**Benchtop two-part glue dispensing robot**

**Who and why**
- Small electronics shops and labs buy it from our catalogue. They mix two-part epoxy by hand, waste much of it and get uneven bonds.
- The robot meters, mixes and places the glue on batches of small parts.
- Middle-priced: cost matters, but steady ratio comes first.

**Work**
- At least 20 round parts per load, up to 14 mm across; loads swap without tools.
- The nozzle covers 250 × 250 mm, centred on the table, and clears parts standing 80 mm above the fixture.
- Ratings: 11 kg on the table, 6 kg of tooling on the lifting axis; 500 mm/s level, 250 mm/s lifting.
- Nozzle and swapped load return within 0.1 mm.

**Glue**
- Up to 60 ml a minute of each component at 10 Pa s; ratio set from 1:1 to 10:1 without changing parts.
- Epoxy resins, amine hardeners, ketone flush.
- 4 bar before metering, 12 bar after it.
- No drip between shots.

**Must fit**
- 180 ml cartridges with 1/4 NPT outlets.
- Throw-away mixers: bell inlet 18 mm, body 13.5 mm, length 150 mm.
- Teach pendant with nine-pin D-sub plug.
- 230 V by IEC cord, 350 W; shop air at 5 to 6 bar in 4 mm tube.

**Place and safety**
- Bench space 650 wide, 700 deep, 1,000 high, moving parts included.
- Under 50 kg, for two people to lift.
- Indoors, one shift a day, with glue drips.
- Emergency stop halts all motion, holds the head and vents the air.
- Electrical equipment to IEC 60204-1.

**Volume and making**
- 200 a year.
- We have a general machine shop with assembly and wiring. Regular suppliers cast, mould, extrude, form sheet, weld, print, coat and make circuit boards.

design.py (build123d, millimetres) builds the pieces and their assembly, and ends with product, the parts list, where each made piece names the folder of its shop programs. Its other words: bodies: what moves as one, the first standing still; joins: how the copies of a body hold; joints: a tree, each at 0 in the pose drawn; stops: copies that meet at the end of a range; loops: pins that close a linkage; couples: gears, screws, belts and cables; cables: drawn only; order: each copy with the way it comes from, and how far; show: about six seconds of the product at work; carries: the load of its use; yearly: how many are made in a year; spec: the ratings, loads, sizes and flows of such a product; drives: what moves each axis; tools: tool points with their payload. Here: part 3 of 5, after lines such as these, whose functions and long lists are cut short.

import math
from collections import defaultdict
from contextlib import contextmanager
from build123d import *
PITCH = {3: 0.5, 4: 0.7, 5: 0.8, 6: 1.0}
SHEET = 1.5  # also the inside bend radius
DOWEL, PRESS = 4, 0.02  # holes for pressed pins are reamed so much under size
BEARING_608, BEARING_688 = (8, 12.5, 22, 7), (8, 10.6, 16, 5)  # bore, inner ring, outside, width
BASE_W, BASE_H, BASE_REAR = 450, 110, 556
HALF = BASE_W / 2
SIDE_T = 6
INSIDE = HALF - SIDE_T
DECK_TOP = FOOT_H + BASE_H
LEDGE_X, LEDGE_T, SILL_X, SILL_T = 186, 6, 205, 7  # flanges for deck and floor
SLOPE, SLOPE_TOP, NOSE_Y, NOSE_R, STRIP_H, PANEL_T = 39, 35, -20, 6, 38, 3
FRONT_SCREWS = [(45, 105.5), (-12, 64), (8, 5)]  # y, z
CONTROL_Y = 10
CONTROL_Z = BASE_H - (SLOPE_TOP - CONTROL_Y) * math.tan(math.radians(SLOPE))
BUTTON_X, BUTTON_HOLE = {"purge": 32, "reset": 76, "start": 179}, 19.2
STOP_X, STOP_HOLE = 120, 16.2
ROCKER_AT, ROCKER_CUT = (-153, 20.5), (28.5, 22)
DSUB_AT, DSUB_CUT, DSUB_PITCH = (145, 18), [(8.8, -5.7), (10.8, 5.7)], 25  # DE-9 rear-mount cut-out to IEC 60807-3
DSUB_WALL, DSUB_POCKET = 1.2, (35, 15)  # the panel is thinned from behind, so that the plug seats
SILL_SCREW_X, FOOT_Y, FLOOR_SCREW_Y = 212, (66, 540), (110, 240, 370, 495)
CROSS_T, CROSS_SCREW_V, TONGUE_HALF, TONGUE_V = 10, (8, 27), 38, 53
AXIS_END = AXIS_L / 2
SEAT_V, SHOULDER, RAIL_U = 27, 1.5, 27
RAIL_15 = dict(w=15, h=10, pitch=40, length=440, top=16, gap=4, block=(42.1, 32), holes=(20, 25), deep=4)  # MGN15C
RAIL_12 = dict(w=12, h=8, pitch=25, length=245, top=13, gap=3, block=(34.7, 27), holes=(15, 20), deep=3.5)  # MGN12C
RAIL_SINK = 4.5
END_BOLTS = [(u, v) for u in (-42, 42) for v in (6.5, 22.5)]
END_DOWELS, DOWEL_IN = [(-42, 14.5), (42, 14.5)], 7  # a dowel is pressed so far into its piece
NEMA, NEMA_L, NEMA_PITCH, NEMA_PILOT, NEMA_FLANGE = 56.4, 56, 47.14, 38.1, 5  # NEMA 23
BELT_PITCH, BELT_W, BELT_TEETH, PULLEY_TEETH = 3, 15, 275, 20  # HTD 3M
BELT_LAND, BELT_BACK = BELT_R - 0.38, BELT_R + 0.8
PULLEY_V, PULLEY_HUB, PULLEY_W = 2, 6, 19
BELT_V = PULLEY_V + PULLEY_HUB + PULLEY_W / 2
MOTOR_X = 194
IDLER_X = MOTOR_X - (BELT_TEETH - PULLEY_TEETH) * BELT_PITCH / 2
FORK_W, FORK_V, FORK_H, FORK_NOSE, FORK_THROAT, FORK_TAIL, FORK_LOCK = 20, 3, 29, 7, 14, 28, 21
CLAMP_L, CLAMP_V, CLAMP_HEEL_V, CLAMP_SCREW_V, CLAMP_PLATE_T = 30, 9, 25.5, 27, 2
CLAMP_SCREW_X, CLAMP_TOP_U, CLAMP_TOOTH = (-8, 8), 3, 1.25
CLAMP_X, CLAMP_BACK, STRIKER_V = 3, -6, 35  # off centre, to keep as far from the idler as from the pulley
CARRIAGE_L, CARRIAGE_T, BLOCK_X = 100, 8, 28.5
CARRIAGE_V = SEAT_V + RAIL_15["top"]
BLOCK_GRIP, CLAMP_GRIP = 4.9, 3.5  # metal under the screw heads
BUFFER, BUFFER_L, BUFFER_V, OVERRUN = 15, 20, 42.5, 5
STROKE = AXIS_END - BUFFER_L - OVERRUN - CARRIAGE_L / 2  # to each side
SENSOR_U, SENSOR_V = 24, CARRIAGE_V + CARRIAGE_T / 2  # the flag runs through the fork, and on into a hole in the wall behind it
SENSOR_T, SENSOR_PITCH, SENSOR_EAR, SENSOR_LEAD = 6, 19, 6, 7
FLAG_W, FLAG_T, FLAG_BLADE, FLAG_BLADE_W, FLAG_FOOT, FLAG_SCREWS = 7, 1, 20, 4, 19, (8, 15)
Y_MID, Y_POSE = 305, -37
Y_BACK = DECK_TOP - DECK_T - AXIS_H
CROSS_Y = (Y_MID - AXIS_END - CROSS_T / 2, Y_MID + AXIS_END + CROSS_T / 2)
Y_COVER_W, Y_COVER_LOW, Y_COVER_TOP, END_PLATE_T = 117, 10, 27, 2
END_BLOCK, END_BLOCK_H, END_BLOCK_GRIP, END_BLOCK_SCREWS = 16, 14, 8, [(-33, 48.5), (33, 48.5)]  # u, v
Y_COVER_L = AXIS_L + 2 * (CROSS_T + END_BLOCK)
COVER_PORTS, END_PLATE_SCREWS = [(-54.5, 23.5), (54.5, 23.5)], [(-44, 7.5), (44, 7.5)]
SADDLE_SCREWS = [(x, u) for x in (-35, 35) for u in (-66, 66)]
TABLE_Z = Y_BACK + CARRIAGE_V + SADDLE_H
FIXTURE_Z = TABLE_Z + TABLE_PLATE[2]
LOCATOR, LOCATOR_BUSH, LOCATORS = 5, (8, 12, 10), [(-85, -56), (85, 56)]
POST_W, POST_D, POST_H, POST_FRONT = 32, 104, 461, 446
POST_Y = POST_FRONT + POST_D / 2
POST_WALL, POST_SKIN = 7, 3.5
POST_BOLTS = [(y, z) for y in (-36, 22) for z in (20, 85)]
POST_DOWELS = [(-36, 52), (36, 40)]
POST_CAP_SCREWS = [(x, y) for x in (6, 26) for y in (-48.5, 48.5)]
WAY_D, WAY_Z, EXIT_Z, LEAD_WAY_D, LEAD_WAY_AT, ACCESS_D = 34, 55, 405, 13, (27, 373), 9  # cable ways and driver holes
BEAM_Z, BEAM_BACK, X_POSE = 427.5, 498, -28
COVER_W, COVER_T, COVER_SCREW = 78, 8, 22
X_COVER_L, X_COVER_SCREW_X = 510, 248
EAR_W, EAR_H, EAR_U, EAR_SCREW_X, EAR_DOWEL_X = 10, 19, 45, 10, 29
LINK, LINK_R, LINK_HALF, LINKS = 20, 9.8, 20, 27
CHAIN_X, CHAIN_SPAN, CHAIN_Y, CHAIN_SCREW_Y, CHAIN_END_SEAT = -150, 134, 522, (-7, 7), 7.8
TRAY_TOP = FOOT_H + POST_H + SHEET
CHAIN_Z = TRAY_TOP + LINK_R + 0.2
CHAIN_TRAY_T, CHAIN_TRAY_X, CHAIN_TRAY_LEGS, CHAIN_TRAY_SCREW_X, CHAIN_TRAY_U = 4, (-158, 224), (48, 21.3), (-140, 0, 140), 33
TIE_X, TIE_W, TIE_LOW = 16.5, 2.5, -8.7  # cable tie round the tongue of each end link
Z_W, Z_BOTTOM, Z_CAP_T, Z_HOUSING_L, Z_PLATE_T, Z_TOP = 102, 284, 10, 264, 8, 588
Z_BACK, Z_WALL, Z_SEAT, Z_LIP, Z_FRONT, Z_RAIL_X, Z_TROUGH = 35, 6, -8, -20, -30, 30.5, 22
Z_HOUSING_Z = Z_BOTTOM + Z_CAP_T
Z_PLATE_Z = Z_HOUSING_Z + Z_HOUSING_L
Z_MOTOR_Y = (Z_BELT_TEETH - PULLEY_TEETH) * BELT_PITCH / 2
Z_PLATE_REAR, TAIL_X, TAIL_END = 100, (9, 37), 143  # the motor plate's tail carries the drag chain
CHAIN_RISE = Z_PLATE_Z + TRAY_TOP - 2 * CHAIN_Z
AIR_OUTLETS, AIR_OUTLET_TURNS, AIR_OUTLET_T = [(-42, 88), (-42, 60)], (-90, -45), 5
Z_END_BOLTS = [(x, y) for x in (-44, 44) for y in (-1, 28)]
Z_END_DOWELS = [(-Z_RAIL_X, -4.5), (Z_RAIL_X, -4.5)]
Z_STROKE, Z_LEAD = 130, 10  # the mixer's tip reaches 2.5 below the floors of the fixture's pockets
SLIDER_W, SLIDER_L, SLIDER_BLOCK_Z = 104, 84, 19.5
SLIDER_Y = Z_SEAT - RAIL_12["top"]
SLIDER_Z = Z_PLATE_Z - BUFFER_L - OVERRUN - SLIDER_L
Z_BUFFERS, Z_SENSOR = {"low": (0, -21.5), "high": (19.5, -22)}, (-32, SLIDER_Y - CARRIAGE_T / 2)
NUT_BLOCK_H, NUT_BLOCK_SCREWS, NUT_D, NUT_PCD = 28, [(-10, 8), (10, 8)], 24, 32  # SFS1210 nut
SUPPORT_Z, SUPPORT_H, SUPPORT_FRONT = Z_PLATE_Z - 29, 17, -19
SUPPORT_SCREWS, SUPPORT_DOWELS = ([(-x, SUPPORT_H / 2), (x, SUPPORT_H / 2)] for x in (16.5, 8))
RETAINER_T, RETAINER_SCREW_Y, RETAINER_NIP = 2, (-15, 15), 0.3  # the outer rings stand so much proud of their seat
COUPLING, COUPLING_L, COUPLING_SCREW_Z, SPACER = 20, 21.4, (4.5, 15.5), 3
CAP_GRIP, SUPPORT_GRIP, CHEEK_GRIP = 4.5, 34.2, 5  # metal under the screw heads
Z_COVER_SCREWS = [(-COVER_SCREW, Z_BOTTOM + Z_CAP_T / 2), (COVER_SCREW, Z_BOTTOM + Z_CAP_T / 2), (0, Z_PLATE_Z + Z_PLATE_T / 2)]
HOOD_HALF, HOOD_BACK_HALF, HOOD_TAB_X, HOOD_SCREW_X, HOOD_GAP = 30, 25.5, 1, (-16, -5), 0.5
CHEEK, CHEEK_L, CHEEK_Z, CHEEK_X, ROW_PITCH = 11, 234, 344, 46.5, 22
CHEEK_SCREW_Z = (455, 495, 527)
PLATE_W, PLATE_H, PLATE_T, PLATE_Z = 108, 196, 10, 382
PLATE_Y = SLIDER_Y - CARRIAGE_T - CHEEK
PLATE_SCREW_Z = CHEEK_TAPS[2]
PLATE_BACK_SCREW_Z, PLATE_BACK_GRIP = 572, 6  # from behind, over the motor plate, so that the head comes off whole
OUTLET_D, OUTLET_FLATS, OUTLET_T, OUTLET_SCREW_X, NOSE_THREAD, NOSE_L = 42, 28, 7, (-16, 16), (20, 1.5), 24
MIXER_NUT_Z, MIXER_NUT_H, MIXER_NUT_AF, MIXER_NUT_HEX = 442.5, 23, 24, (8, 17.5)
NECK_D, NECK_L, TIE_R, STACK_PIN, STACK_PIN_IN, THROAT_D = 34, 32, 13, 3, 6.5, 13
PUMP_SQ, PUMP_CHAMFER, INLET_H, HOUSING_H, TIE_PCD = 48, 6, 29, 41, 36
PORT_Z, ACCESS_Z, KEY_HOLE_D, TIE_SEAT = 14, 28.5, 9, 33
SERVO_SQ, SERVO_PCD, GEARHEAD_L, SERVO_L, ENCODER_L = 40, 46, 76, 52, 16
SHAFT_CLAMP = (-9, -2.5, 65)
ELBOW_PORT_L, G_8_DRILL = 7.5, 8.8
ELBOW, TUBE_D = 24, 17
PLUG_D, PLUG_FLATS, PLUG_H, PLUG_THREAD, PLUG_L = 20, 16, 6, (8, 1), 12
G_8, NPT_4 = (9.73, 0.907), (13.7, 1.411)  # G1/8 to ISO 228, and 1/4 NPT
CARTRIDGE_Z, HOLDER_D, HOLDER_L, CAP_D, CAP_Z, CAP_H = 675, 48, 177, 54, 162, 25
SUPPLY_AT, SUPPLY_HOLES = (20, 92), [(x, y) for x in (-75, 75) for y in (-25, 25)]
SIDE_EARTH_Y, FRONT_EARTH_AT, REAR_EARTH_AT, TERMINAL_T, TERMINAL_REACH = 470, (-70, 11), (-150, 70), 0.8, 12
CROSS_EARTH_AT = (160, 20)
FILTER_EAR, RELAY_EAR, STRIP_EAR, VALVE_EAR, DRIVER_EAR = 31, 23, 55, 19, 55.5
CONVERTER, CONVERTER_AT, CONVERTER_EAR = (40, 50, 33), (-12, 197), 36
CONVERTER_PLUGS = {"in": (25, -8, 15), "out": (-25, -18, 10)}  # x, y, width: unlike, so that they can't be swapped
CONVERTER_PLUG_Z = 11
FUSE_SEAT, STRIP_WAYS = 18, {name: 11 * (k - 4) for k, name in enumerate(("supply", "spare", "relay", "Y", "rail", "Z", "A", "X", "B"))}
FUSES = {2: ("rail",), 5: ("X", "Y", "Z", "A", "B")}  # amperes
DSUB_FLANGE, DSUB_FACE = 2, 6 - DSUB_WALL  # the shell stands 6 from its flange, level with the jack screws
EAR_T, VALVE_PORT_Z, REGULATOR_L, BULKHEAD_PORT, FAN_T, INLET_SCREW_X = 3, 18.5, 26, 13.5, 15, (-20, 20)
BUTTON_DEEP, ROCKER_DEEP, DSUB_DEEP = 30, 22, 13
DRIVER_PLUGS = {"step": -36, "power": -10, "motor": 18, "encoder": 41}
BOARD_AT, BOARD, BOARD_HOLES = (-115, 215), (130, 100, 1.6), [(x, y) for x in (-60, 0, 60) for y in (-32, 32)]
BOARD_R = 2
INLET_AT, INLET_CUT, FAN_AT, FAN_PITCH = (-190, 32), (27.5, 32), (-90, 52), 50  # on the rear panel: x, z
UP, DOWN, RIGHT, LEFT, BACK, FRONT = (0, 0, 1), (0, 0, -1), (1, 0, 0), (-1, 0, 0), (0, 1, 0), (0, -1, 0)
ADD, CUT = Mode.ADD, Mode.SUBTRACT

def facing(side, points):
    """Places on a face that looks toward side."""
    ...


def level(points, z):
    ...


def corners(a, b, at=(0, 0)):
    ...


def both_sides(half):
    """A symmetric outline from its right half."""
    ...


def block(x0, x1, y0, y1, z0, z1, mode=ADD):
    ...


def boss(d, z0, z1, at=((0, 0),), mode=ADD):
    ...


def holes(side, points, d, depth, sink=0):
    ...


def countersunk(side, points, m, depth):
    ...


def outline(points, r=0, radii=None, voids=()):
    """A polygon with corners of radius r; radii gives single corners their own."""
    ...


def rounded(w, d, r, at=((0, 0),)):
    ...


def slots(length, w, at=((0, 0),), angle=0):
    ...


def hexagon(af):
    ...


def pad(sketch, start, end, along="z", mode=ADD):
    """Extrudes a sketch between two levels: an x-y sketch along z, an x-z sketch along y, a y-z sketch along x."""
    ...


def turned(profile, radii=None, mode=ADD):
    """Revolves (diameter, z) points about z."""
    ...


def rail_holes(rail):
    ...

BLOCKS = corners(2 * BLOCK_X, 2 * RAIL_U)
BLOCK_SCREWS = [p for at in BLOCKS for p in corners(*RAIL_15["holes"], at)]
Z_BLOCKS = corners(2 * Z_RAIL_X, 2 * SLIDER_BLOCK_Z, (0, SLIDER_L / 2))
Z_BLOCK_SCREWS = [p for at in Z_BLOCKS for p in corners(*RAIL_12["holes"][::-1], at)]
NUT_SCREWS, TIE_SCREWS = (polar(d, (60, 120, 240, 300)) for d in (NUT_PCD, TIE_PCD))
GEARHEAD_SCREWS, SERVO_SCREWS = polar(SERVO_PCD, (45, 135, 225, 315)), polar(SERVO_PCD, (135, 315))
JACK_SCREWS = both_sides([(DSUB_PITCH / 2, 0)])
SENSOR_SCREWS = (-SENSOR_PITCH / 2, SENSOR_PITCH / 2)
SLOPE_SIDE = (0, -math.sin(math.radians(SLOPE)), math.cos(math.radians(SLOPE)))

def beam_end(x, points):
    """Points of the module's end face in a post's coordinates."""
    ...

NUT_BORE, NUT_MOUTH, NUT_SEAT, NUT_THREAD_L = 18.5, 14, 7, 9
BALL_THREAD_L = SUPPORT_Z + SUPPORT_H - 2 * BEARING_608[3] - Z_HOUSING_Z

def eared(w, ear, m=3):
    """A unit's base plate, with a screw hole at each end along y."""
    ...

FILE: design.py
def make_home_sensor():
    """Lies flat on its wall; the flag passes along z, through the beam at the origin."""
    with BuildPart() as sensor:
        pad(rounded(25, 7, 1, [(0, -SENSOR_EAR)]), 0, EAR_T)
        block(-6.4, 6.4, -SENSOR_EAR - 3.5, 3, 0, SENSOR_T)
        block(-2.5, 2.5, -4, 3, 0, SENSOR_T, CUT)
        holes(DOWN, [(x, -SENSOR_EAR, 0) for x in SENSOR_SCREWS], 3.2, EAR_T)
    return sensor.part


def make_driver():
    with BuildPart() as driver:
        eared(76, DRIVER_EAR)
        pad(rounded(58, 102, 2, [(-9, 0)]), EAR_T, 34)
        pad(rounded(19, 2, 0.5, [(28.5, y) for y in range(-48, 49, 8)]), EAR_T, 32)  # fins
    return driver.part


def make_driver_plugs(names):
    with BuildPart() as plugs:
        for y in (DRIVER_PLUGS[name] for name in names):
            block(-48, -38, y - 10, y + 10, 6, 18)
            boss(3, 16, 18, [(-43, y + k) for k in (-7.5, -2.5, 2.5, 7.5)], CUT)
    return plugs.part


def make_power_supply():
    """Terminals at -x."""
    with BuildPart() as supply:
        block(-107.5, 107.5, -57.5, 57.5, 0, 30)
        block(-107.5, -90.5, -56, 56, 6, 30, CUT)
        block(-105, -90.5, -44, 44, 6, 20)
        boss(6, 17, 20, [(-98, 9.5 * k) for k in range(-4, 5)], CUT)
        pad(slots(50, 4, [(40, y) for y in range(-28, 29, 8)]), 29, 30, mode=CUT)
        holes(DOWN, level(SUPPLY_HOLES, 0), 4, 5.5)
    return supply.part


def make_converter():
    """Makes the 24 V of the controls from the mains; mains plug at +x, 24 V plug at -x."""
    w, length, high = CONVERTER
    with BuildPart() as converter:
        eared(w, CONVERTER_EAR, 4)
        pad(rounded(w, length, 2), 0, high)
        for x, y, wide in CONVERTER_PLUGS.values():
            block(x, 0, y - wide / 2, y + wide / 2, CONVERTER_PLUG_Z - 6, CONVERTER_PLUG_Z + 6)
    return converter.part


def make_mains_filter():
    with BuildPart() as can:
        eared(20, FILTER_EAR)
        pad(rounded(45, 52, 4), 0, 28)
    return can.part


def make_power_relay():
    with BuildPart() as relay:
        eared(16, RELAY_EAR)
        pad(rounded(34, 36, 1.5), 0, 32)
    return relay.part


def make_terminal_strip():
    ways = STRIP_WAYS.values()
    with BuildPart() as strip:
        eared(34, STRIP_EAR)
        block(-17, 17, -50.5, 50.5, 0, FUSE_SEAT)
        pad(rounded(10, 9, 0.5, [(x, y) for x in (-13, 13) for y in ways]), 13, FUSE_SEAT, mode=CUT)
        boss(6, 13, 15.5, [(x, y) for x in (-12, 12) for y in ways])
        pad(rounded(2.8, 0.8, 0.1, [(x, STRIP_WAYS[way]) for x in (-4, 4) for fused in FUSES.values() for way in fused]), FUSE_SEAT - 8, FUSE_SEAT, mode=CUT)
    return strip.part


def make_blade_fuse():
    """Mini blade fuse to ISO 8820-3."""
    with BuildPart() as fuse:
        pad(rounded(11, 3.8, 0.5), 0, 8.8)
        pad(rounded(2.8, 0.8, 0.1, [(-4, 0), (4, 0)]), -7.5, 0)
    return fuse.part


def make_ring_terminal():
    with BuildPart() as terminal:
        boss(8, 0, TERMINAL_T)
        block(-2, 2, -TERMINAL_REACH, TERMINAL_REACH, 0, TERMINAL_T)
        for s in (-1, 1):
            block(-2, 2, s * 6, s * TERMINAL_REACH, 0, 4)
        boss(4.3, 0, TERMINAL_T, mode=CUT)
    return terminal.part


def make_mains_inlet():
    with BuildPart() as inlet:
        pad(outline(both_sides([(15.5, -18), (25, -4), (25, 4), (15.5, 18)]), 2), 0, 3)
        pad(rounded(INLET_CUT[0] - 0.4, INLET_CUT[1] - 0.4, 2), -24, 0)
        pad(outline(both_sides([(12.2, -3), (12.2, 8), (7.5, 13)]), 1), -14, 3, mode=CUT)
        pad(rounded(22, 8, 1, [(0, -10)]), 2, 3, mode=CUT)  # fuse drawer
        pad(rounded(2, 4, 0.3, [(-7, 3), (0, 7), (7, 3)]), -14, 0)
        countersunk(UP, [(x, 0, 3) for x in INLET_SCREW_X], 3, 3)
    return inlet.part


def make_fan_frame():
    with BuildPart() as frame:
        pad(rounded(60, 60, 4), 0, FAN_T)
        boss(57, 0, FAN_T, mode=CUT)
        boss(28, 0, 2.4)
        block(-29, 29, -1.5, 1.5, 0, 2.4)
        block(-1.5, 1.5, -29, 29, 0, 2.4)
        boss(8, 0, 11)
        holes(DOWN, level(corners(FAN_PITCH, FAN_PITCH), 0), 3.7, FAN_T)
    return frame.part


def make_fan_rotor():
    with BuildPart() as rotor:
        boss(28, 2.7, 14)
        with PolarLocations(20, 7):
            with Locations(Location((0, 0, 8.5), (35, 0, 0))):
                Box(14.5, 13, 1)
        boss(8.2, 2.7, 11.2, mode=CUT)
    return rotor.part


def make_button_body():
    with BuildPart() as body:
        turned([(0, -BUTTON_DEEP), (17, -BUTTON_DEEP), (17, -16), (19, -16), (19, 0), (22, 0), (22, 0.8), (19, 2), (14.7, 2), (14.7, -5.5), (0, -5.5)])
    return body.part


def make_button_cap():
    with BuildPart() as cap:
        turned([(0, -3), (14.5, -3), (14.5, 2.3), (0, 2.3)], {(14.5, 2.3): 0.6})
    return cap.part


def make_stop_body():
    with BuildPart() as body:
        turned([(0, -BUTTON_DEEP), (15, -BUTTON_DEEP), (15, -12), (16, -12), (16, 0), (20, 0), (20, 3), (12.2, 3), (12.2, -6), (0, -6)])
    return body.part


def make_stop_head():
    with BuildPart() as head:
        turned([(0, -2), (12, -2), (12, 7), (26, 7), (29, 9), (29, 16), (0, 17.5)], {(29, 16): 3.5})
    return head.part


def make_rocker_body():
    with BuildPart() as body:
        pad(rounded(31, 25, 1), 0, 2.2)
        pad(rounded(ROCKER_CUT[0] - 0.2, ROCKER_CUT[1] - 0.2, 2.2), -ROCKER_DEEP, 0)
        block(-12.2, 12.2, -9.7, 9.7, -5, 2.2, CUT)
        for s in (-1, 1):  # snap arms
            edge = s * ROCKER_CUT[0] / 2
            pad(outline([(edge - s * 0.2, -PANEL_T), (edge + s * 0.5, -PANEL_T), (edge - s * 0.2, -9)]), -4, 4, "y")
    return body.part


def make_rocker():
    with BuildPart() as rocker:
        pad(outline([(-11, -1), (11, -1), (12, 3), (0, 4), (-11.8, 7)], 0.5), -9.5, 9.5, "y")
    return rocker.part


def make_pendant_socket():
    with BuildPart() as socket:
        pad(rounded(31, 12.5, 1.5), -DSUB_WALL - DSUB_FLANGE, -DSUB_WALL)
        pad(outline(both_sides([(7.1, -3.95), (8.5, 3.95)]), 2), -DSUB_DEEP, DSUB_FACE)
        boss(1.1, DSUB_FACE - 5, DSUB_FACE, [(2.77 * k, 1.42) for k in range(-2, 3)] + [(2.77 * (k + 0.5), -1.42) for k in range(-2, 2)], CUT)
        holes(UP, level(JACK_SCREWS, -DSUB_WALL), 3, DSUB_FLANGE)
    return socket.part


def make_jack_screw():
    with BuildPart() as screw:
        pad(hexagon(4.75), 0, DSUB_FACE)
        boss(3, -6, 0)
        boss(2.8, 1, DSUB_FACE, mode=CUT)
    return screw.part


def make_motion_board():
    with BuildPart() as board:
        pad(rounded(*BOARD[:2], BOARD_R), 0, BOARD[2])
        holes(DOWN, level(BOARD_HOLES, 0), 3.2, BOARD[2])
    return board.part


# ================================================================ list of pieces
EXTRUDED, ALU, ALU_SHEET, STEEL, STAINLESS = "aluminium 6063-T6", "aluminium 6061-T6", "aluminium 5052-H32", "steel DC01", "stainless steel 303"
SATIN = "#c9c8c2 paint"
PIECES = {}


def made(material, finish, *names, **more):
    PIECES.update({name: {"folder": name.lower().replace(" ", "_"), "material": material, "finish": finish, **more} for name in names})


def bought(name, unit, material, finish, grams, threads=(), **more):
    PIECES[name] = {"bought": unit, "material": material, "finish": finish, "grams": grams, **({"threads": threads} if threads else {}), **more}


def thread(male, size, points, way, length):
    d, pitch = size if isinstance(size, tuple) else (size, PITCH[size])
    return [{"male": male, "d": d, "pitch": pitch, "from": list(p), "to": list(Vector(p) + Vector(way) * length)} for p in points]


made(EXTRUDED, SATIN, "Left side", "Right side", "Front panel", "Left post", "Right post", "X cover", "Z cover")
made(EXTRUDED, "aluminium", "Axis channel", "Z housing", "Y cover")
made(ALU, "aluminium", "Cross member", "Deck", "Idler fork", "Belt clamp", "Y saddle", "Table plate", "Fixture", "End block", "X carriage", "Z end cap",
     "Z motor plate", "Screw support", "Nut block", "Z slider", "Cheek", "Head plate", "Stator sleeve", "Manifold")
made(ALU, "polished aluminium", "Barrel")
made(ALU, "#242426 anodised", "Bearing housing")
made(ALU, "#27398c anodised", "Clamp body", "Blue cover")
made(ALU_SHEET, "aluminium", "End plate", "Post cap", "Z hood", "Tray")
made(ALU_SHEET, SATIN, "Chain tray")
made(STEEL, SATIN, "Floor", "Rear panel")
made(STEEL, "zinc steel", "Flag", "Clamp plate", "Bearing retainer")
made(STAINLESS, "stainless steel", "Gland ring")
made("stainless steel 420", "stainless steel", "Connecting rod", "Drive shaft")
made("stainless steel 316", "stainless steel", "Rotor")
made("rubber EPDM", "black rubber", "Stator", "Joint boot")  # bears epoxy resins, amine hardeners and ketone flush
made(STAINLESS, "stainless steel", "Left inlet block", "Right inlet block", threads=thread(False, PLUG_THREAD, [(0, 1.2 - PUMP_SQ / 2, PORT_Z)], BACK, PLUG_L + 0.4))
made(STAINLESS, "stainless steel", "Bleed plug", threads=thread(True, PLUG_THREAD, [(0, 0, -PLUG_L)], UP, PLUG_L - 3.5))
made(STAINLESS, "stainless steel", "Outlet nose", threads=thread(True, NOSE_THREAD, [(0, 0, -20)], UP, 10))
made(STAINLESS, "stainless steel", "Mixer nut", threads=thread(False, NOSE_THREAD, [(0, 0, MIXER_NUT_H)], DOWN, NUT_THREAD_L))
made("stainless steel 304", "stainless steel", "Feed flange", "Feed tube")
made("stainless steel 304", "stainless steel", "Elbow", threads=thread(False, G_8, [(0, 0, ELBOW / 2)], DOWN, ELBOW_PORT_L))
made("FR4", "green plastic", "Motion board")

for size, rail, grams in ((15, RAIL_15, (466, 59)), (12, RAIL_12, (127, 34))):
    unit = f"profile rail miniature {size}, {rail['length']} long, with two carriages"
    bought(f"Rail {size}", unit, "bearing steel", "ground steel", grams[0])
    bought(f"Rail block {size}", unit, "bearing steel", "ground steel", grams[1], thread(False, 3, level(corners(*rail["holes"]), rail["top"]), DOWN, rail["deep"] + 0.5))
STEPPER = "NEMA stepper motor 23, 56 x 56, D shaft 8, 1.2 N m, 4.2 A, 1.2 mH"
BRAKED_STEPPER = STEPPER + ", with 24 V power-off brake 1 N m"
for motor, unit in (("Stepper", STEPPER), ("Z motor", BRAKED_STEPPER)):
    bought(f"{motor} caps", unit, "die-cast aluminium", "aluminium", 106)
    bought(f"{motor} stator", unit, "laminated steel", "black paint", 400)
    bought(f"{motor} rotor", unit, "steel", "ground steel", 194)
bought("Z motor brake", BRAKED_STEPPER, "steel", "zinc steel", 190)
for name, bore, grams in (("Pulley", 8, 15), ("Screw pulley", 6, 16)):
    bought(name, f"timing pulley HTD 3M, 20 teeth, 15 mm belt, bore {bore}", "aluminium 6061", "aluminium", grams, thread(False, 4, [(0, bore / 2, PULLEY_HUB / 2)], BACK, 9 - bore / 2))
unit = "toothed idler HTD 3M, 20 teeth, 15 mm belt, on two shielded ball bearings, bore 5"
bought("Idler", unit, "aluminium 6061", "aluminium", 12)
bought("Idler bearings", unit, "bearing steel", "ground steel", 4)
bought("Belt", "timing belt HTD 3M, 15 wide, open, cut to 275 teeth", "rubber", "black rubber", 27)
bought("Z belt", "timing belt HTD 201-3M-15, endless, 67 teeth", "rubber", "black rubber", 7)
unit = "ball screw and nut 12 x 10, C7, thread 238 long"
bought("Ball screw", unit, "bearing steel", "ground steel", 215, thread(True, (8, 1), [(0, 0, BALL_THREAD_L + 15)], UP, 13))
bought("Ball nut", unit, "bearing steel", "ground steel", 140)
bought("Pump coupling", "Oldham coupling 20 x 21.4 with bronze disc, bores 8 and 8, 7 N m", "stainless steel 303", "stainless steel", 40,
       thread(False, 4, [(0, 4, COUPLING_SCREW_Z[0])], BACK, 6) + thread(False, 4, [(0, -4, COUPLING_SCREW_Z[1])], FRONT, 6))
bought("Grooved pin", "centre-grooved pin ISO 8742, 3 x 12, hardened, with ground ends", "stainless steel 420", "stainless steel", 0.6)
bought("Round locator", "cone-head locating pin 8, shank 5 x 7, hardened", "stainless steel 420", "ground steel", 2.5)
bought("Diamond locator", "cone-head diamond locating pin 8, shank 5 x 7, hardened", "stainless steel 420", "ground steel", 2.2)
bought("Locating bush", "press-fit jig bush DIN 179 A, 8 x 12 x 10, hardened", "steel", "ground steel", 5)
bought("Toothed washer", "toothed lock washer DIN 6797 A 4.3, captive on its screw", "stainless spring steel 301", "stainless steel", 0.1)
for ring, grams in (("inner", 4), ("outer", 9)):
    PIECES[f"Bearing 608 {ring}"], PIECES[f"Bearing 688 {ring}"] = {"bought": "BEARING 608"}, {"bought": "BEARING 688"}
    bought(f"Bearing 708 {ring}", "angular contact ball bearing 708, 8 x 22 x 7", "bearing steel", "ground steel", grams)
bought("Spacer", "spacer ring 8 x 10 x 3", "steel", "ground steel", 0.7)
bought("Buffer", "rubber buffer 15 x 20, 70 Shore A, with M4 stud", "rubber", "black rubber", 7, thread(True, 4, [(0, 0, 0)], DOWN, 6))
bought("Foot", "rubber foot 25 x 15 with steel washer, screw hole M4", "rubber", "black rubber", 8)
bought("Handle", "bridge handle, nylon, holes 88 apart", "PA6-GF30", "black plastic", 35)
for name in ("Chain link", "Chain end"):
    bought(name, "cable drag chain 15 x 28, pitch 20, R28, with two end links", "PA6-GF30", "black plastic", 7)
bought("Cable tie", "cable tie 2.5 x 100", "PA6", "black plastic", 0.3, flexible=True)
bought("Cable clip", "nylon P-clip 7 mm, screw hole M3", "PA6", "black plastic", 0.5)
bought("Exit bushing", "snap-in cable bushing 34 x 7", "PA6", "black plastic", 2)
bought("Way bushing", "snap-in cable bushing 34 x 13", "PA6", "black plastic", 3)
bought("Lead bushing", "snap-in cable bushing 13 x 7", "PA6", "black plastic", 1)
bought("Sensor bushing", "rubber cable sleeve 4.8 x 7", "rubber", "black rubber", 0.1)
bought("Hole plug", "hole plug 9", "PA6", "light grey plastic", 0.2)
bought("Bolt hole plug", "hole plug 11", "PA6", "light grey plastic", 0.3)

unit = "planetary gearbox 40 mm, 10:1, 5 N m"
bought("Gearhead case", unit, "aluminium", "aluminium", 190, thread(False, 4, level(SERVO_SCREWS, GEARHEAD_L), DOWN, 10))
bought("Gearhead ring", unit, "aluminium", "#b81c2c paint", 35)
bought("Gearhead output", unit, "steel", "ground steel", 95)
bought("Gearhead input", unit, "steel", "blackened steel", 60, thread(False, 3, [(SHAFT_CLAMP[0], 0.4, SHAFT_CLAMP[2])], BACK, 7))
unit = "AC servo motor 40 mm, 48 V 100 W, 0.32 N m, 3000 rpm, with 17-bit encoder"
bought("Servo case", unit, "aluminium", "aluminium", 300)
bought("Servo encoder", unit, "PBT-GF30", "black plastic", 50)
bought("Servo rotor", unit, "steel", "ground steel", 80)
bought("Lip seal", "rotary shaft seal 8 x 16 x 4, EPDM with PTFE-faced lip, 10 bar", "rubber EPDM", "black rubber", 1)
bought("Nipple", "hexagon reducing nipple 1/4 NPT to G1/8, with captive seal", "stainless steel 316", "stainless steel", 21, thread(True, G_8, [(0, 0, -20)], UP, 6) + thread(True, NPT_4, [(0, 0, 0)], UP, 10))
unit = "glue cartridge 180 ml with piston, outlet 1/4 NPT"
bought("Cartridge", unit, "HDPE", "white plastic", 28, thread(False, NPT_4, [(0, 0, 0)], UP, 12))
bought("Piston", unit, "HDPE", "white plastic", 5)
unit = "cartridge retainer 180 ml with screw cap, 7 bar"
bought("Holder", unit, "aluminium", "#1c1c1e paint", 150, thread(True, (HOLDER_D, 1.5), [(0, 0, CAP_Z)], UP, 14))
bought("Holder cap", unit, "PA6-GF30", "#2c2c2e plastic", 34, thread(False, (HOLDER_D, 1.5), [(0, 0, 0)], UP, 15) + thread(False, 5, [(0, 0, CAP_H)], DOWN, 6))
bought("Air fitting", "push-in pneumatic fitting M5, 4 mm tube, 10 bar", "brass", "nickel", 8, thread(True, 5, [(0, 0, 0)], DOWN, 4))
unit = "static mixer 10 mm, 12 elements, bell inlet"
bought("Mixer tube", unit, "PP", "white plastic", 9)
bought("Mixer elements", unit, "PP", "white plastic", 2)
bought("Bulkhead elbow", "push-in bulkhead elbow M12, 4 mm tube, self-sealing, 10 bar", "brass", "nickel", 18, thread(True, (12, 1), [(0, 0, 0)], DOWN, 9))
bought("Regulator", "miniature panel air regulator 0.5 to 4 bar, with reverse flow, 4 mm tube", "aluminium", "black plastic", 50, thread(True, (12, 1), [(0, 0, 0)], UP, 8))
bought("Air valve", "3/2 solenoid air valve 24 V 2 W with pressure switch, 4 mm tube", "aluminium", "dark grey plastic", 95)
bought("Silencer", "plug-in pneumatic silencer, 4 mm stem", "HDPE", "white plastic", 1)
bought("Air branch", "plug-in pneumatic Y fitting, 4 mm stem and tubes, 10 bar", "PBT-GF30", "black plastic", 4)

unit = "microstep driver 20 to 80 V, 5.6 A peak"
bought("Stepper driver", unit, "aluminium", "black paint", 240)
bought("Stepper driver plugs", unit, "PA6", "green plastic", 20)
unit = "servo drive 24 to 70 V, 7 A, 20 A peak, step and direction"
bought("Servo drive", unit, "aluminium", "dark grey paint", 260)
bought("Servo drive plugs", unit, "PA6", "green plastic", 26)
bought("Power supply", "enclosed power supply 48 V 350 W, 7.3 A, 215 x 115 x 30", "aluminium", "aluminium", 760, thread(False, 4, level(SUPPLY_HOLES, 0), UP, 5.5))
bought("AC-DC converter", "AC-DC converter 230 V to 24 V, 1.25 A, class II, fused, encapsulated, chassis mount, with two keyed plugs", "PBT-GF30 V0", "black plastic", 130)
bought("Mains filter", "mains EMC filter 250 V 6 A", "steel", "nickel", 110)
bought("Power relay", "power relay, coil 24 V 1 W, contact 30 A at 60 V DC, with arc blow-out and leading tungsten contact for 500 A inrush", "PBT-GF30", "black plastic", 70)
bought("Terminal strip", "two-pole distribution terminal strip, 2 + 7 bridged ways, six with blade sockets, 60 V 30 A", "PA6", "black plastic", 90)
for amperes, colour in zip(FUSES, ("grey", "#c8a060")):
    bought(f"Fuse {amperes} A", f"mini blade fuse 58 V {amperes} A", "PA6", f"{colour} plastic", 0.5)
bought("Earth terminal", "serrated double ring terminal M4, 1.5 mm2", "copper", "tin", 2)
bought("Mains inlet", "IEC appliance inlet C14, 10 A, with 4 A fuse, screwed", "PA6", "black plastic", 18)
unit = "axial fan 60 x 60 x 15, 24 V 2 W, 28 m3/h"
bought("Fan frame", unit, "PBT-GF30", "black plastic", 24)
bought("Fan rotor", unit, "PBT-GF30", "dark grey plastic", 17)
bought("Home sensor", "slotted optical sensor 24 V NPN, slot 5", "PBT-GF30", "black plastic", 4)
unit = "panel push button 19 mm, momentary, flush, 24 V 5 A"
bought("Button body", unit, "stainless steel 304", "stainless steel", 22, thread(True, (19, 1), [(0, 0, 0)], DOWN, 16))
bought("Button cap", unit, "stainless steel 304", "stainless steel", 4)
unit = "emergency stop button 16 mm, 29 mm head, twist release, 1 NC, 3 A"
bought("Stop body", unit, "PA6", "black plastic", 14, thread(True, (16, 1), [(0, 0, 0)], DOWN, 12))
bought("Stop head", unit, "PA6", "#d8202c plastic", 8)
for m, grams in ((12, 1.4), (16, 2.8), (19, 3.4)):
    bought(f"Panel nut M{m}", f"lock nut M{m} x 1", "brass", "nickel", grams, thread(False, (m, 1), [(0, 0, 0)], UP, 3))
unit = "snap-in mains rocker switch with lamp, 31 x 25, 2-pole, 16 A, 230 V"
bought("Rocker body", unit, "PA6", "black plastic", 11)
bought("Rocker", unit, "PC", "#b0141c plastic", 4)
bought("Pendant socket", "D-sub socket, 9 poles, solder cups", "steel", "nickel", 7, thread(False, 3, level(JACK_SCREWS, -DSUB_WALL), DOWN, DSUB_FLANGE))
bought("Jack screw", "D-sub jack screw M3", "brass", "nickel", 1, thread(True, 3, [(0, 0, 0)], DOWN, 6))


# ================================================================ places, bodies and order of assembly
AT, BODIES, JOINS, JOINTS, STOPS, COUPLES, DRIVES, STEPS = defaultdict(list), defaultdict(list), [], [], [], [], [], [[]]
# Set screws, and all screws of the rails, the drives and the moving links, go in with medium threadlocker.
SCREWS = {"Cap": "ISO4762", "Sunk": "ISO10642", "Pan": "ISO7045", "Set": "ISO4026"}


def stand(name, unit, **more):
    PIECES[name] = {"bought": unit, **more}
    return name


def laid(origin, x, z):
    return Location(Plane(origin, x, z))


class Station:
    """A frame of coordinates on a body, in which pieces are fitted step by step."""

    def __init__(self, body, frame=Location()):
        self.body, self.frame = body, frame

    def at(self, place=(0, 0, 0), body=None):
        return Station(body or self.body, self.frame * Location(place))

    def point(self, *p):
        return [round(v, 3) for v in (self.frame * Location(p)).position]

    def way(self, side):
        return [round(v, 5) for v in (self.frame * Location(side)).position - self.frame.position]

    def copy(self, piece, place=(0, 0, 0), body=None):
        AT[piece].append(self.frame * Location(place))
        BODIES[body or self.body].append(name := f"{piece}-{len(AT[piece])}")
        return name

    def step(self, names, side=UP, travel=60, via=None, **how):
        if via:
            how["path"] = [[travel * v for v in self.way(side)], self.way(via)]
        STEPS[-1].append({"put": names, **(how or ({"from": self.way(side), "travel": travel} if STEPS[-1] else {}))})
        return names

    def put(self, piece, place=(0, 0, 0), side=UP, travel=60, body=None, join=None):
        name, = self.step([self.copy(piece, place, body)], side, travel)
        if join:
            JOINS.append([name, *join])
        return name

    def each(self, piece, side, points, travel=20, join=None, via=None):
        names = self.step([self.copy(piece, place) for place in facing(side, points)], side, travel, via)
        JOINS.extend([name, *join] for name in names if join)
        return names

    def screws(self, kind, m, length, side, points, travel=0, via=None):
        name = stand(f"{kind} screw M{m}x{length}", f"{SCREWS[kind]} M{m}x{length}", finish="stainless steel")
        return self.each(name, side, points, travel or length + 8, via=via)

    def lock_nuts(self, m, side, points, travel=20):
        return self.each(stand(f"Lock nut M{m}", f"ISO10511 M{m}"), side, points, travel)

    def pins(self, d, length, side, points, host):
        return self.each(stand(f"Pin {d}x{length}", f"ISO2338 {d}x{length}"), side, points, length + 5, (host, "press"))

    def o_rings(self, bore, cord, side, points):
        return self.each(stand(f"Seal ring {bore}x{cord}", f"ORING {bore}x{cord}", material="rubber EPDM"), side, points, 150)

    def bearing(self, kind, z, side, turning, travel=60):
        return self.step([self.copy(f"Bearing {kind} inner", (0, 0, z), turning), self.copy(f"Bearing {kind} outer", (0, 0, z))], side, travel)

    @contextmanager
    def group(self, name, side=UP, travel=60):
        STEPS.append([])
        yield
        steps = STEPS.pop()
        STEPS[-1].append({"group": name, "steps": steps})
        self.step(["@" + name], side, travel)

    def joint(self, name, kind, moves, at=(0, 0, 0), axis=UP, **more):
        JOINTS.append({"name": name, "type": kind, "on": self.body, "moves": moves, "at": self.point(*at), "axis": self.way(axis), **more})


def fit_module(m, axis, body, pose):
    """Rails, idler, belt, clamp and motor of X or Y."""
    rotor, idler, car = f"{axis} motor", f"{axis} idler", m.at((pose, 0, 0), body)
    m.put("Axis channel")
    m.step([m.copy("Rail 15", (0, u, SEAT_V)) for u in (-RAIL_U, RAIL_U)])
    m.screws("Cap", 3, 12, UP, [(x, u, SEAT_V + RAIL_15["h"] - RAIL_SINK) for x in rail_holes(RAIL_15) for u in (-RAIL_U, RAIL_U)])
    with m.group(f"{axis} belt"):  # the belt is led round the idler and clamped into a loop on the bench
        fork = m.put("Idler fork", (IDLER_X, 0, FORK_V))
        place = Location((IDLER_X, 0, BELT_V - PULLEY_W / 2), (0, 0, 180 / PULLEY_TEETH))
        wheel, _ = m.step([m.copy("Idler", place, idler), m.copy("Idler bearings", place)], RIGHT)
        m.pins(5, 28, UP, [(IDLER_X, 0, FORK_V + 0.5)], fork)
        belt, = m.step([m.copy("Belt", (MOTOR_X, 0, BELT_V - BELT_W / 2))], in_place="threaded")
        clamp, = car.step([car.copy("Belt clamp")], FRONT, 1.5, (0, 0, 60))
        outside = BELT_BACK - 0.1 + CLAMP_PLATE_T
        car.put("Clamp plate", laid((CLAMP_X, outside, 0), RIGHT, FRONT), BACK)
        car.screws("Pan", 3, 10, BACK, [(CLAMP_X + x, outside, CLAMP_SCREW_V) for x in CLAMP_SCREW_X])
    motor = m.at(Location((MOTOR_X, 0, 0), (0, 0, -90)))
    with m.group(rotor, DOWN, 40):  # its pulley enters the slack loop
        caps, stator, shaft = motor.step([motor.copy("Stepper caps"), motor.copy("Stepper stator"), motor.copy("Stepper rotor", body=rotor)])
        pulley = motor.put("Pulley", (0, 0, PULLEY_V), body=rotor)
        motor.at(body=rotor).screws("Set", 4, 5, BACK, [(0, 8.5, PULLEY_V + PULLEY_HUB / 2)])
    motor.screws("Cap", 4, 12, DOWN, level(corners(NEMA_PITCH, NEMA_PITCH), -NEMA_FLANGE), 70)
    m.screws("Cap", 4, 10, DOWN, [(IDLER_X - FORK_LOCK, 0, 0)])
    m.step([m.copy("Rail block 15", (pose + x, u, SEAT_V), body) for x, u in BLOCKS], LEFT, 260)
    m.joint(axis, "slide", body, (pose, 0, CARRIAGE_V), RIGHT, range=[-STROKE - pose, STROKE - pose])
    m.joint(rotor, "hinge", rotor, (MOTOR_X, 0, 0))
    m.joint(idler, "hinge", idler, (IDLER_X, 0, BELT_V))
    COUPLES.append({"follows": rotor, "drive": axis, "ratio": -360 / (PULLEY_TEETH * BELT_PITCH), "between": [pulley, clamp], "belt": belt})
    COUPLES.append({"follows": idler, "drive": rotor, "between": [wheel, pulley], "belt": belt})
    # The peak is the 0.8 N m that the motor gives at 500 rpm; the loaded table, 15 kg, asks 38 N on ramps of 2.5 m/s2.
    # The belt is set to 42 N a run: 1.5 N m on the motor's flange, which its bearings are rated for.
    DRIVES.append({"joint": axis, "by": [stator, shaft], "rated": 60, "peak": 84, "speed": 500})


def fit_sensor(station, place, wall, thickness):
    sensor = station.at(place)
    sensor.put("Sensor bushing", (0, -SENSOR_LEAD, -thickness), join=(wall, "press"))
    sensor.put("Home sensor")
    sensor.screws("Cap", 3, 8, UP, [(x, -SENSOR_EAR, EAR_T) for x in SENSOR_SCREWS])


def fit_flag(station, place):
    flag = station.at(place)
    flag.put("Flag")
    flag.screws("Pan", 3, 5, UP, [(x, 0, FLAG_T) for x in FLAG_SCREWS])


def fit_end_wall(m, s, axis, pose, carriage, wall, thickness):
    """Two dowels and a buffer at each end of a module, and the home sensor at the idler's end."""
    m.pins(DOWEL, 12, (-s, 0, 0), [(s * (AXIS_END + DOWEL_IN), u, v) for u, v in END_DOWELS], wall)
    buffer, = m.each("Buffer", (-s, 0, 0), [(s * AXIS_END, 0, BUFFER_V)])
    STOPS.append({"joint": axis, "at": s * (STROKE + OVERRUN) - pose, "between": [carriage, buffer]})
    if s < 0:
        fit_sensor(m, laid((-AXIS_END, SENSOR_U, SENSOR_V), BACK, RIGHT), wall, thickness)


def bolt_module(m, s, wall, length):
    m.screws("Cap", 5, length, (s, 0, 0), [(s * (AXIS_END + wall), u, v) for u, v in END_BOLTS], 50)
    if s < 0:
        m.screws("Cap", 4, 25, LEFT, [(-AXIS_END - wall, 0, BELT_V)], 60)  # draws the idler fork and so tensions the belt


def fit_carriage(car, piece):
    with car.group(piece):
        name = car.put(piece)
        fit_flag(car, laid((-CARRIAGE_L / 2, SENSOR_U, CARRIAGE_T / 2), BACK, LEFT))
    car.screws("Cap", 3, 8, UP, level(BLOCK_SCREWS, BLOCK_GRIP), 30)
    car.screws("Cap", 4, 12, UP, [(x, CLAMP_TOP_U, CLAMP_GRIP) for x in CLAMP_SCREW_X], 30)
    return name


def fit_earth(station, place, stud_in=None, thickness=0):
    """A bare spot with a fastener of its own; the earth wire runs on through the terminal."""
    spot = station.at(place)
    if stud_in:
        spot.each(stand("Earth stud", "STUD M4x12"), UP, [(0, 0, -thickness)], join=(stud_in, "press"))
    spot.put("Earth terminal", travel=15)
    if stud_in:
        spot.lock_nuts(4, UP, [(0, 0, TERMINAL_T)])
    else:
        spot.screws("Cap", 4, 6, UP, [(0, 0, TERMINAL_T)])


def fit_controls():
    for name, x in BUTTON_X.items():
        button = base.at(laid((x, CONTROL_Y, CONTROL_Z), RIGHT, SLOPE_SIDE))
        button.step([button.copy("Button body"), button.copy("Button cap", body=name)])
        button.each("Panel nut M19", DOWN, [(0, 0, -PANEL_T)], 30)
        button.joint(name, "slide", name, axis=DOWN, range=[0, 2.5])
    stop = base.at(laid((STOP_X, CONTROL_Y, CONTROL_Z), RIGHT, SLOPE_SIDE))
    stop.step([stop.copy("Stop body"), stop.copy("Stop head", body="stop")])
    stop.each("Panel nut M16", DOWN, [(0, 0, -PANEL_T)], 30)
    stop.joint("stop", "slide", "stop", axis=DOWN, range=[0, 4])
    rocker = base.at(laid((ROCKER_AT[0], 0, ROCKER_AT[1]), RIGHT, FRONT))
    rocker.step([rocker.copy("Rocker body"), rocker.copy("Rocker", body="mains switch")])
    JOINS.append(["Rocker body-1", "Front panel-1", "snap"])
    rocker.joint("mains switch", "hinge", "mains switch", (0, 0, 1), FRONT, range=[0, 16])
    socket = base.at(laid((DSUB_AT[0], 0, DSUB_AT[1]), RIGHT, FRONT))
    socket.put("Pendant socket", side=DOWN)
    socket.each("Jack screw", UP, level(JACK_SCREWS, 0))

def fit_base():
    fit_module(y_module, "Y", "table", Y_POSE)
    deck = world.at((0, 0, DECK_TOP))
    for s, y in zip((-1, 1), CROSS_Y):
        with world.group(f"cross member at {y:g}", (0, s, 0)):
            fit_end_wall(y_module, s, "Y", Y_POSE, "Y saddle-1", world.put("Cross member", (0, y, Y_BACK)), CROSS_T)
            if s > 0:
                fit_earth(world, laid((CROSS_EARTH_AT[0], y - CROSS_T / 2, Y_BACK + CROSS_EARTH_AT[1]), UP, FRONT))
        bolt_module(y_module, s, CROSS_T, 20)
        deck.put("End block", Location((0, y + s * CROSS_T / 2, 0), (0, 0, 90 + 90 * s)), (0, s, 0))
        y_module.screws("Cap", 4, 16, (s, 0, 0), [(s * (AXIS_END + CROSS_T + END_BLOCK_GRIP), u, v) for u, v in END_BLOCK_SCREWS])
    for s, piece in ((-1, "Left side"), (1, "Right side")):
        with base.group(piece, (s, 0, 0)):
            side = base.put(piece)
            base.each(stand("Clinch nut M6", "CLINCH M6"), (-s, 0, 0), [(s * INSIDE, POST_Y + y, z) for y, z in POST_BOLTS], 40, (side, "press"))
            fit_earth(base, (s * SILL_SCREW_X, SIDE_EARTH_Y, SHEET + SILL_T))
        world.screws("Sunk", 5, 16, (s, 0, 0), [(s * HALF, y, Y_BACK + v) for y in CROSS_Y for v in CROSS_SCREW_V])
    with base.group("front panel", FRONT, 90):
        base.put("Front panel")
        fit_earth(base, Location((*FRONT_EARTH_AT, SHEET + SILL_T), (0, 0, 90)))
        fit_controls()
    for s in (-1, 1):
        base.screws("Sunk", 3, 12, (s, 0, 0), [(s * HALF, y, z) for y, z in FRONT_SCREWS])
    fit_carriage(y_module.at((Y_POSE, 0, CARRIAGE_V), "table"), "Y saddle")
    ends = [deck.at(laid((0, Y_MID + s * Y_COVER_L / 2, 0), (-s, 0, 0), (0, s, 0))) for s in (-1, 1)]
    with deck.group("Y cover"):
        deck.put("Y cover", (0, Y_MID - Y_COVER_L / 2, 0))
        for end in ends:
            end.put("End plate")
            end.screws("Pan", 3, 8, UP, level(COVER_PORTS, END_PLATE_T))
    for end in ends:
        end.screws("Pan", 4, 10, UP, level(END_PLATE_SCREWS, END_PLATE_T))
    with table.group("table plate"):
        plate = table.put("Table plate", (0, 0, TABLE_Z))
        for piece, (x, y) in zip(("Round locator", "Diamond locator"), LOCATORS):
            table.put(piece, laid((x, y, FIXTURE_Z), (x, y, 0), UP), join=(plate, "press"))
    table.screws("Sunk", 5, 16, UP, [(u, x, FIXTURE_Z) for x, u in SADDLE_SCREWS])


def fit_gantry():
    """The left post, the beam and the right post each go on sideways, onto their dowels, and are bolted from outside."""
    for s, piece, bushing, at in ((-1, "Left post", "Exit bushing", (CHAIN_Y - POST_Y, EXIT_Z)), (1, "Right post", "Lead bushing", LEAD_WAY_AT)):
        post, inward, outward = base.at((s * HALF, POST_Y, 0)), (-s, 0, 0), (s, 0, 0)
        with post.group(piece, outward):
            name = post.put(piece)
            post.pins(DOWEL, 12, inward, [(s * DOWEL_IN, y, z) for y, z in POST_DOWELS], name)
            fit_end_wall(x_module, s, "X", X_POSE, "X carriage-1", name, POST_WALL)
            post.each(bushing, inward, [(0, *at)], join=(name, "snap"))
        post.screws("Cap", 6, 20, outward, [(s * POST_WALL, y, z) for y, z in POST_BOLTS], 55)
        if s < 0:
            with world.group("beam", RIGHT):
                fit_module(x_module, "X", "carriage", X_POSE)
        bolt_module(x_module, s, POST_WALL, 16)
        post.each("Way bushing", inward, [(-s * SIDE_T, 0, WAY_Z)], 60, (name, "snap"), (0, 0, BASE_H))
        post.each("Hole plug", outward, beam_end(s * POST_W, END_BOLTS + [(0, BELT_V)] * (s < 0)), join=(name, "snap"))
        post.each("Bolt hole plug", outward, [(s * POST_W, y, z) for y, z in POST_BOLTS], join=(name, "snap"))
        cap = post.at(Location((0, 0, POST_H), (0, 0, 90 - 90 * s)))
        cap.put("Post cap")
        cap.screws("Pan", 3, 8, UP, level(POST_CAP_SCREWS, SHEET))
    car = x_module.at((X_POSE, 0, CARRIAGE_V), "carriage")
    car.pins(DOWEL, 12, UP, [(s * EAR_DOWEL_X, s * EAR_U, EAR_H - 7.5) for s in (-1, 1)], fit_carriage(car, "X carriage"))
    world.put("X cover", laid((0, POST_FRONT, BEAM_Z), DOWN, RIGHT), FRONT)
    world.screws("Sunk", 3, 14, FRONT, [(x, POST_FRONT - COVER_T, z) for x, z in corners(2 * X_COVER_SCREW_X, 2 * COVER_SCREW, (0, BEAM_Z))])
    world.put("Chain tray", (0, BEAM_BACK, TRAY_TOP), UP)
    world.screws("Pan", 3, 8, BACK, [(x, BEAM_BACK + CHAIN_TRAY_T, BEAM_Z + CHAIN_TRAY_U) for x in CHAIN_TRAY_SCREW_X])


def fit_z_unit():
    z, screw, middle = z_unit, z_unit.at(Rotation(0, 0, 180 / PULLEY_TEETH), "Z screw"), Z_HOUSING_Z + Z_HOUSING_L / 2
    with z.group("Z housing", FRONT):
        housing = z.put("Z housing", (0, 0, Z_HOUSING_Z))
        z.pins(STACK_PIN, 10, DOWN, level(Z_END_DOWELS, Z_HOUSING_Z + STACK_PIN_IN), housing)
        z.pins(STACK_PIN, 10, UP, level(Z_END_DOWELS, Z_PLATE_Z - STACK_PIN_IN), housing)
    z.screws("Cap", 5, 16, FRONT, [(x, Z_BACK - Z_WALL, h) for x, h in corners(2 * EAR_SCREW_X, 2 * EAR_U, (0, BEAM_Z))], 70)
    z.step([z.copy("Rail 12", laid((x, Z_SEAT, middle), UP, FRONT)) for x in (-Z_RAIL_X, Z_RAIL_X)], FRONT)
    z.screws("Cap", 3, 10, FRONT, [(x, Z_SEAT - RAIL_12["h"] + RAIL_SINK, middle + h) for x in (-Z_RAIL_X, Z_RAIL_X) for h in rail_holes(RAIL_12)])
    top, nut = SUPPORT_Z + SUPPORT_H, SLIDER_Z + NUT_BLOCK_H
    with z.group("ball screw", FRONT, 80):
        z.step([screw.copy("Ball screw", (0, 0, Z_HOUSING_Z)), slide.copy("Ball nut", laid((0, 0, nut), RIGHT, DOWN))])
        slide.put("Nut block", (0, 0, SLIDER_Z), DOWN, 200)
        slide.screws("Cap", 4, 16, UP, level(NUT_SCREWS, nut + 10))
        with z.group("screw support"):
            support = z.put("Screw support", (0, 0, SUPPORT_Z))
            z.pins(DOWEL, 12, BACK, [(x, Z_BACK - Z_WALL - DOWEL_IN, SUPPORT_Z + h) for x, h in SUPPORT_DOWELS], support)
        for k in (2, 1):  # the lock nut clamps their inner rings, the retainer their outer rings
            z.bearing(708, top - k * BEARING_608[3], UP, "Z screw")
        z.put("Bearing retainer", (0, 0, top))
        z.screws("Pan", 3, 8, UP, [(0, y, top + RETAINER_T) for y in RETAINER_SCREW_Y])
        screw.put("Spacer", (0, 0, top))
        screw.put(stand("Lock nut M8", "ISO10511 M8x1"), (0, 0, top + SPACER))
        wheel = screw.put("Screw pulley", (0, 0, Z_PLATE_Z + PULLEY_V))
        screw.screws("Set", 4, 6, BACK, [(0, 8.5, Z_PLATE_Z + PULLEY_V + PULLEY_HUB / 2)], 30)
        inner, _ = z.bearing(608, Z_HOUSING_Z - BEARING_608[3], DOWN, "Z screw")  # its outer ring floats in the end cap
        JOINS.append([inner, "Ball screw-1", "press"])
    z.screws("Cap", 4, 40, FRONT, [(x, Z_BACK - Z_WALL - SUPPORT_GRIP, SUPPORT_Z + h) for x, h in SUPPORT_SCREWS], 70)
    z.step([slide.copy("Rail block 12", laid((x, Z_SEAT, SLIDER_Z + h), UP, FRONT)) for x, h in Z_BLOCKS], UP, 130)
    with z.group("Z end cap", DOWN, 40):
        z.put("Z end cap", (0, 0, Z_BOTTOM))
        low, = z.each("Buffer", UP, level([Z_BUFFERS["low"]], Z_HOUSING_Z))
    z.screws("Cap", 5, 16, DOWN, level(Z_END_BOLTS, Z_HOUSING_Z - CAP_GRIP))
    plate = z.at((0, 0, Z_PLATE_Z))
    motor = plate.at(Location((0, Z_MOTOR_Y, 0), (0, 0, -90)))
    with z.group("Z motor plate", UP, 110):
        wall = plate.put("Z motor plate")
        high, = plate.each("Buffer", DOWN, level([Z_BUFFERS["high"]], 0))
        fit_sensor(plate, laid((*Z_SENSOR, 0), RIGHT, DOWN), wall, Z_PLATE_T)
        with z.group("Z motor", DOWN, 40):
            _, stator, _, shaft = z.step([*(motor.copy(f"Z motor {part}") for part in ("caps", "stator", "brake")), motor.copy("Z motor rotor", body="Z motor")])
            pulley = motor.put("Pulley", (0, 0, PULLEY_V), body="Z motor")
            motor.at(body="Z motor").screws("Set", 4, 5, BACK, [(0, 8.5, PULLEY_V + PULLEY_HUB / 2)])
        motor.screws("Pan", 4, 20, UP, level(corners(NEMA_PITCH, NEMA_PITCH), Z_PLATE_T))
        motor.lock_nuts(4, DOWN, level(corners(NEMA_PITCH, NEMA_PITCH), -NEMA_FLANGE), 80)
    z.screws("Cap", 5, 16, UP, level(Z_END_BOLTS, Z_PLATE_Z + CAP_GRIP))
    belt, = z.step([motor.copy("Z belt", Location((0, 0, BELT_V - BELT_W / 2), (0, 0, 180)))], in_place="threaded")
    with z.group("Z slider", FRONT):
        slide.put("Z slider", (0, SLIDER_Y, SLIDER_Z))
        fit_flag(slide, (*Z_SENSOR, SLIDER_Z + SLIDER_L))
    slide.screws("Cap", 3, 8, FRONT, [(x, SLIDER_Y - BLOCK_GRIP, SLIDER_Z + h) for x, h in Z_BLOCK_SCREWS])
    slide.screws("Cap", 4, 10, FRONT, [(x, SLIDER_Y - CLAMP_GRIP, SLIDER_Z + h) for x, h in NUT_BLOCK_SCREWS])  # the ball nut has located its block
    z.step([slide.copy("Cheek", (s * CHEEK_X, SLIDER_Y - CARRIAGE_T, CHEEK_Z)) for s in (-1, 1)], FRONT)
    slide.screws("Cap", 4, 12, FRONT, [(s * CHEEK_X, SLIDER_Y - CARRIAGE_T - CHEEK_GRIP, h) for s in (-1, 1) for h in CHEEK_SCREW_Z])
    z.put("Z cover", (0, Z_FRONT, Z_BOTTOM), FRONT)
    z.screws("Sunk", 3, 14, FRONT, [(x, Z_FRONT - COVER_T, h) for x, h in Z_COVER_SCREWS])
    slide.put("Head plate", (0, PLATE_Y, PLATE_Z), FRONT)
    slide.screws("Cap", 4, 12, FRONT, [(s * CHEEK_X, PLATE_Y - CHEEK_GRIP, PLATE_SCREW_Z) for s in (-1, 1)])
    slide.screws("Cap", 4, 12, BACK, [(s * CHEEK_X, PLATE_Y + PLATE_BACK_GRIP, PLATE_BACK_SCREW_Z) for s in (-1, 1)])
    back = plate.at((0, Z_PLATE_REAR + SHEET, 0))
    back.put("Z hood")
    back.screws("Pan", 3, 6, BACK, [(x, 0, Z_PLATE_T / 2) for x in HOOD_SCREW_X])
    for outlet in air_outlets:
        outlet.put("Bulkhead elbow")
        outlet.each("Panel nut M12", DOWN, [(0, 0, -AIR_OUTLET_T)])
    z.joint("Z", "slide", "head", (0, SLIDER_Y, SLIDER_Z + SLIDER_L / 2), range=[-Z_STROKE, 0])
    z.joint("Z screw", "hinge", "Z screw", (0, 0, top))
    motor.joint("Z motor", "hinge", "Z motor")
    STOPS.extend({"joint": "Z", "at": at, "between": ["Z slider-1", buffer]} for at, buffer in ((-Z_STROKE - OVERRUN, low), (OVERRUN, high)))
    COUPLES.append({"follows": "Z screw", "drive": "Z", "ratio": -360 / Z_LEAD, "between": ["Ball screw-1", "Ball nut-1"], "unit": True})
    COUPLES.append({"follows": "Z motor", "drive": "Z screw", "between": [pulley, wheel], "belt": belt})
    # On the 48 V drive rail the motor keeps the rated force up to full speed; the peak is its holding torque.
    DRIVES.append({"joint": "Z", "by": [stator, shaft], "rated": 225, "peak": 670, "speed": 250, "brake": True})


def chain_angles(shift):
    """The direction of each link when the carriage has moved by shift: flat on the tray, an even bend, flat again."""
    def root(f, a, b):
        while abs(f(b)) > 1e-6:
            a, b = b, b - f(b) * (b - a) / (f(b) - f(a))
        return b

    angles = lambda start, step: [min(max((k - start) * step, 0), 180) for k in range(LINKS)]
    reach = lambda f, *bend: sum(LINK * f(math.radians(a)) for a in angles(*bend))
    step = lambda start: root(lambda t: reach(math.sin, start, t) - CHAIN_RISE, 37, 39)
    start = root(lambda s: reach(math.cos, s, step(s)) - CHAIN_SPAN - shift, 2, LINKS - 6)
    return angles(start, step(start))


CHAIN = chain_angles(0)
CHAIN_STATIONS = []


def fit_chain():
    pin = (CHAIN_X, CHAIN_Y, CHAIN_Z)
    for k, angle in enumerate(CHAIN):
        body = {0: "frame", LINKS - 1: "carriage"}.get(k, f"link {k}")
        link = Station(body, Location(pin, (0, -angle, 0)))
        name, = link.step([link.copy("Chain link" if 0 < k < LINKS - 1 else "Chain end")], in_place="opened")
        if 0 < k < LINKS - 1:
            bend = angle - CHAIN[k - 1]
            CHAIN_STATIONS[-1].joint(body, "hinge", body, (LINK, 0, 0), FRONT, range=[round(-bend - 0.5, 2), round(40 - bend, 2)], limp=True)
        else:
            link.screws("Sunk", 3, 6, UP, [(LINK / 2, y, -CHAIN_END_SEAT) for y in CHAIN_SCREW_Y], 30)
            JOINS.append([*link.step([link.copy("Cable tie", (TIE_X, 0, TIE_LOW))], in_place="tied"), name, "tie"])
        CHAIN_STATIONS.append(link)
        pin = (link.frame * Location((LINK, 0, 0))).position
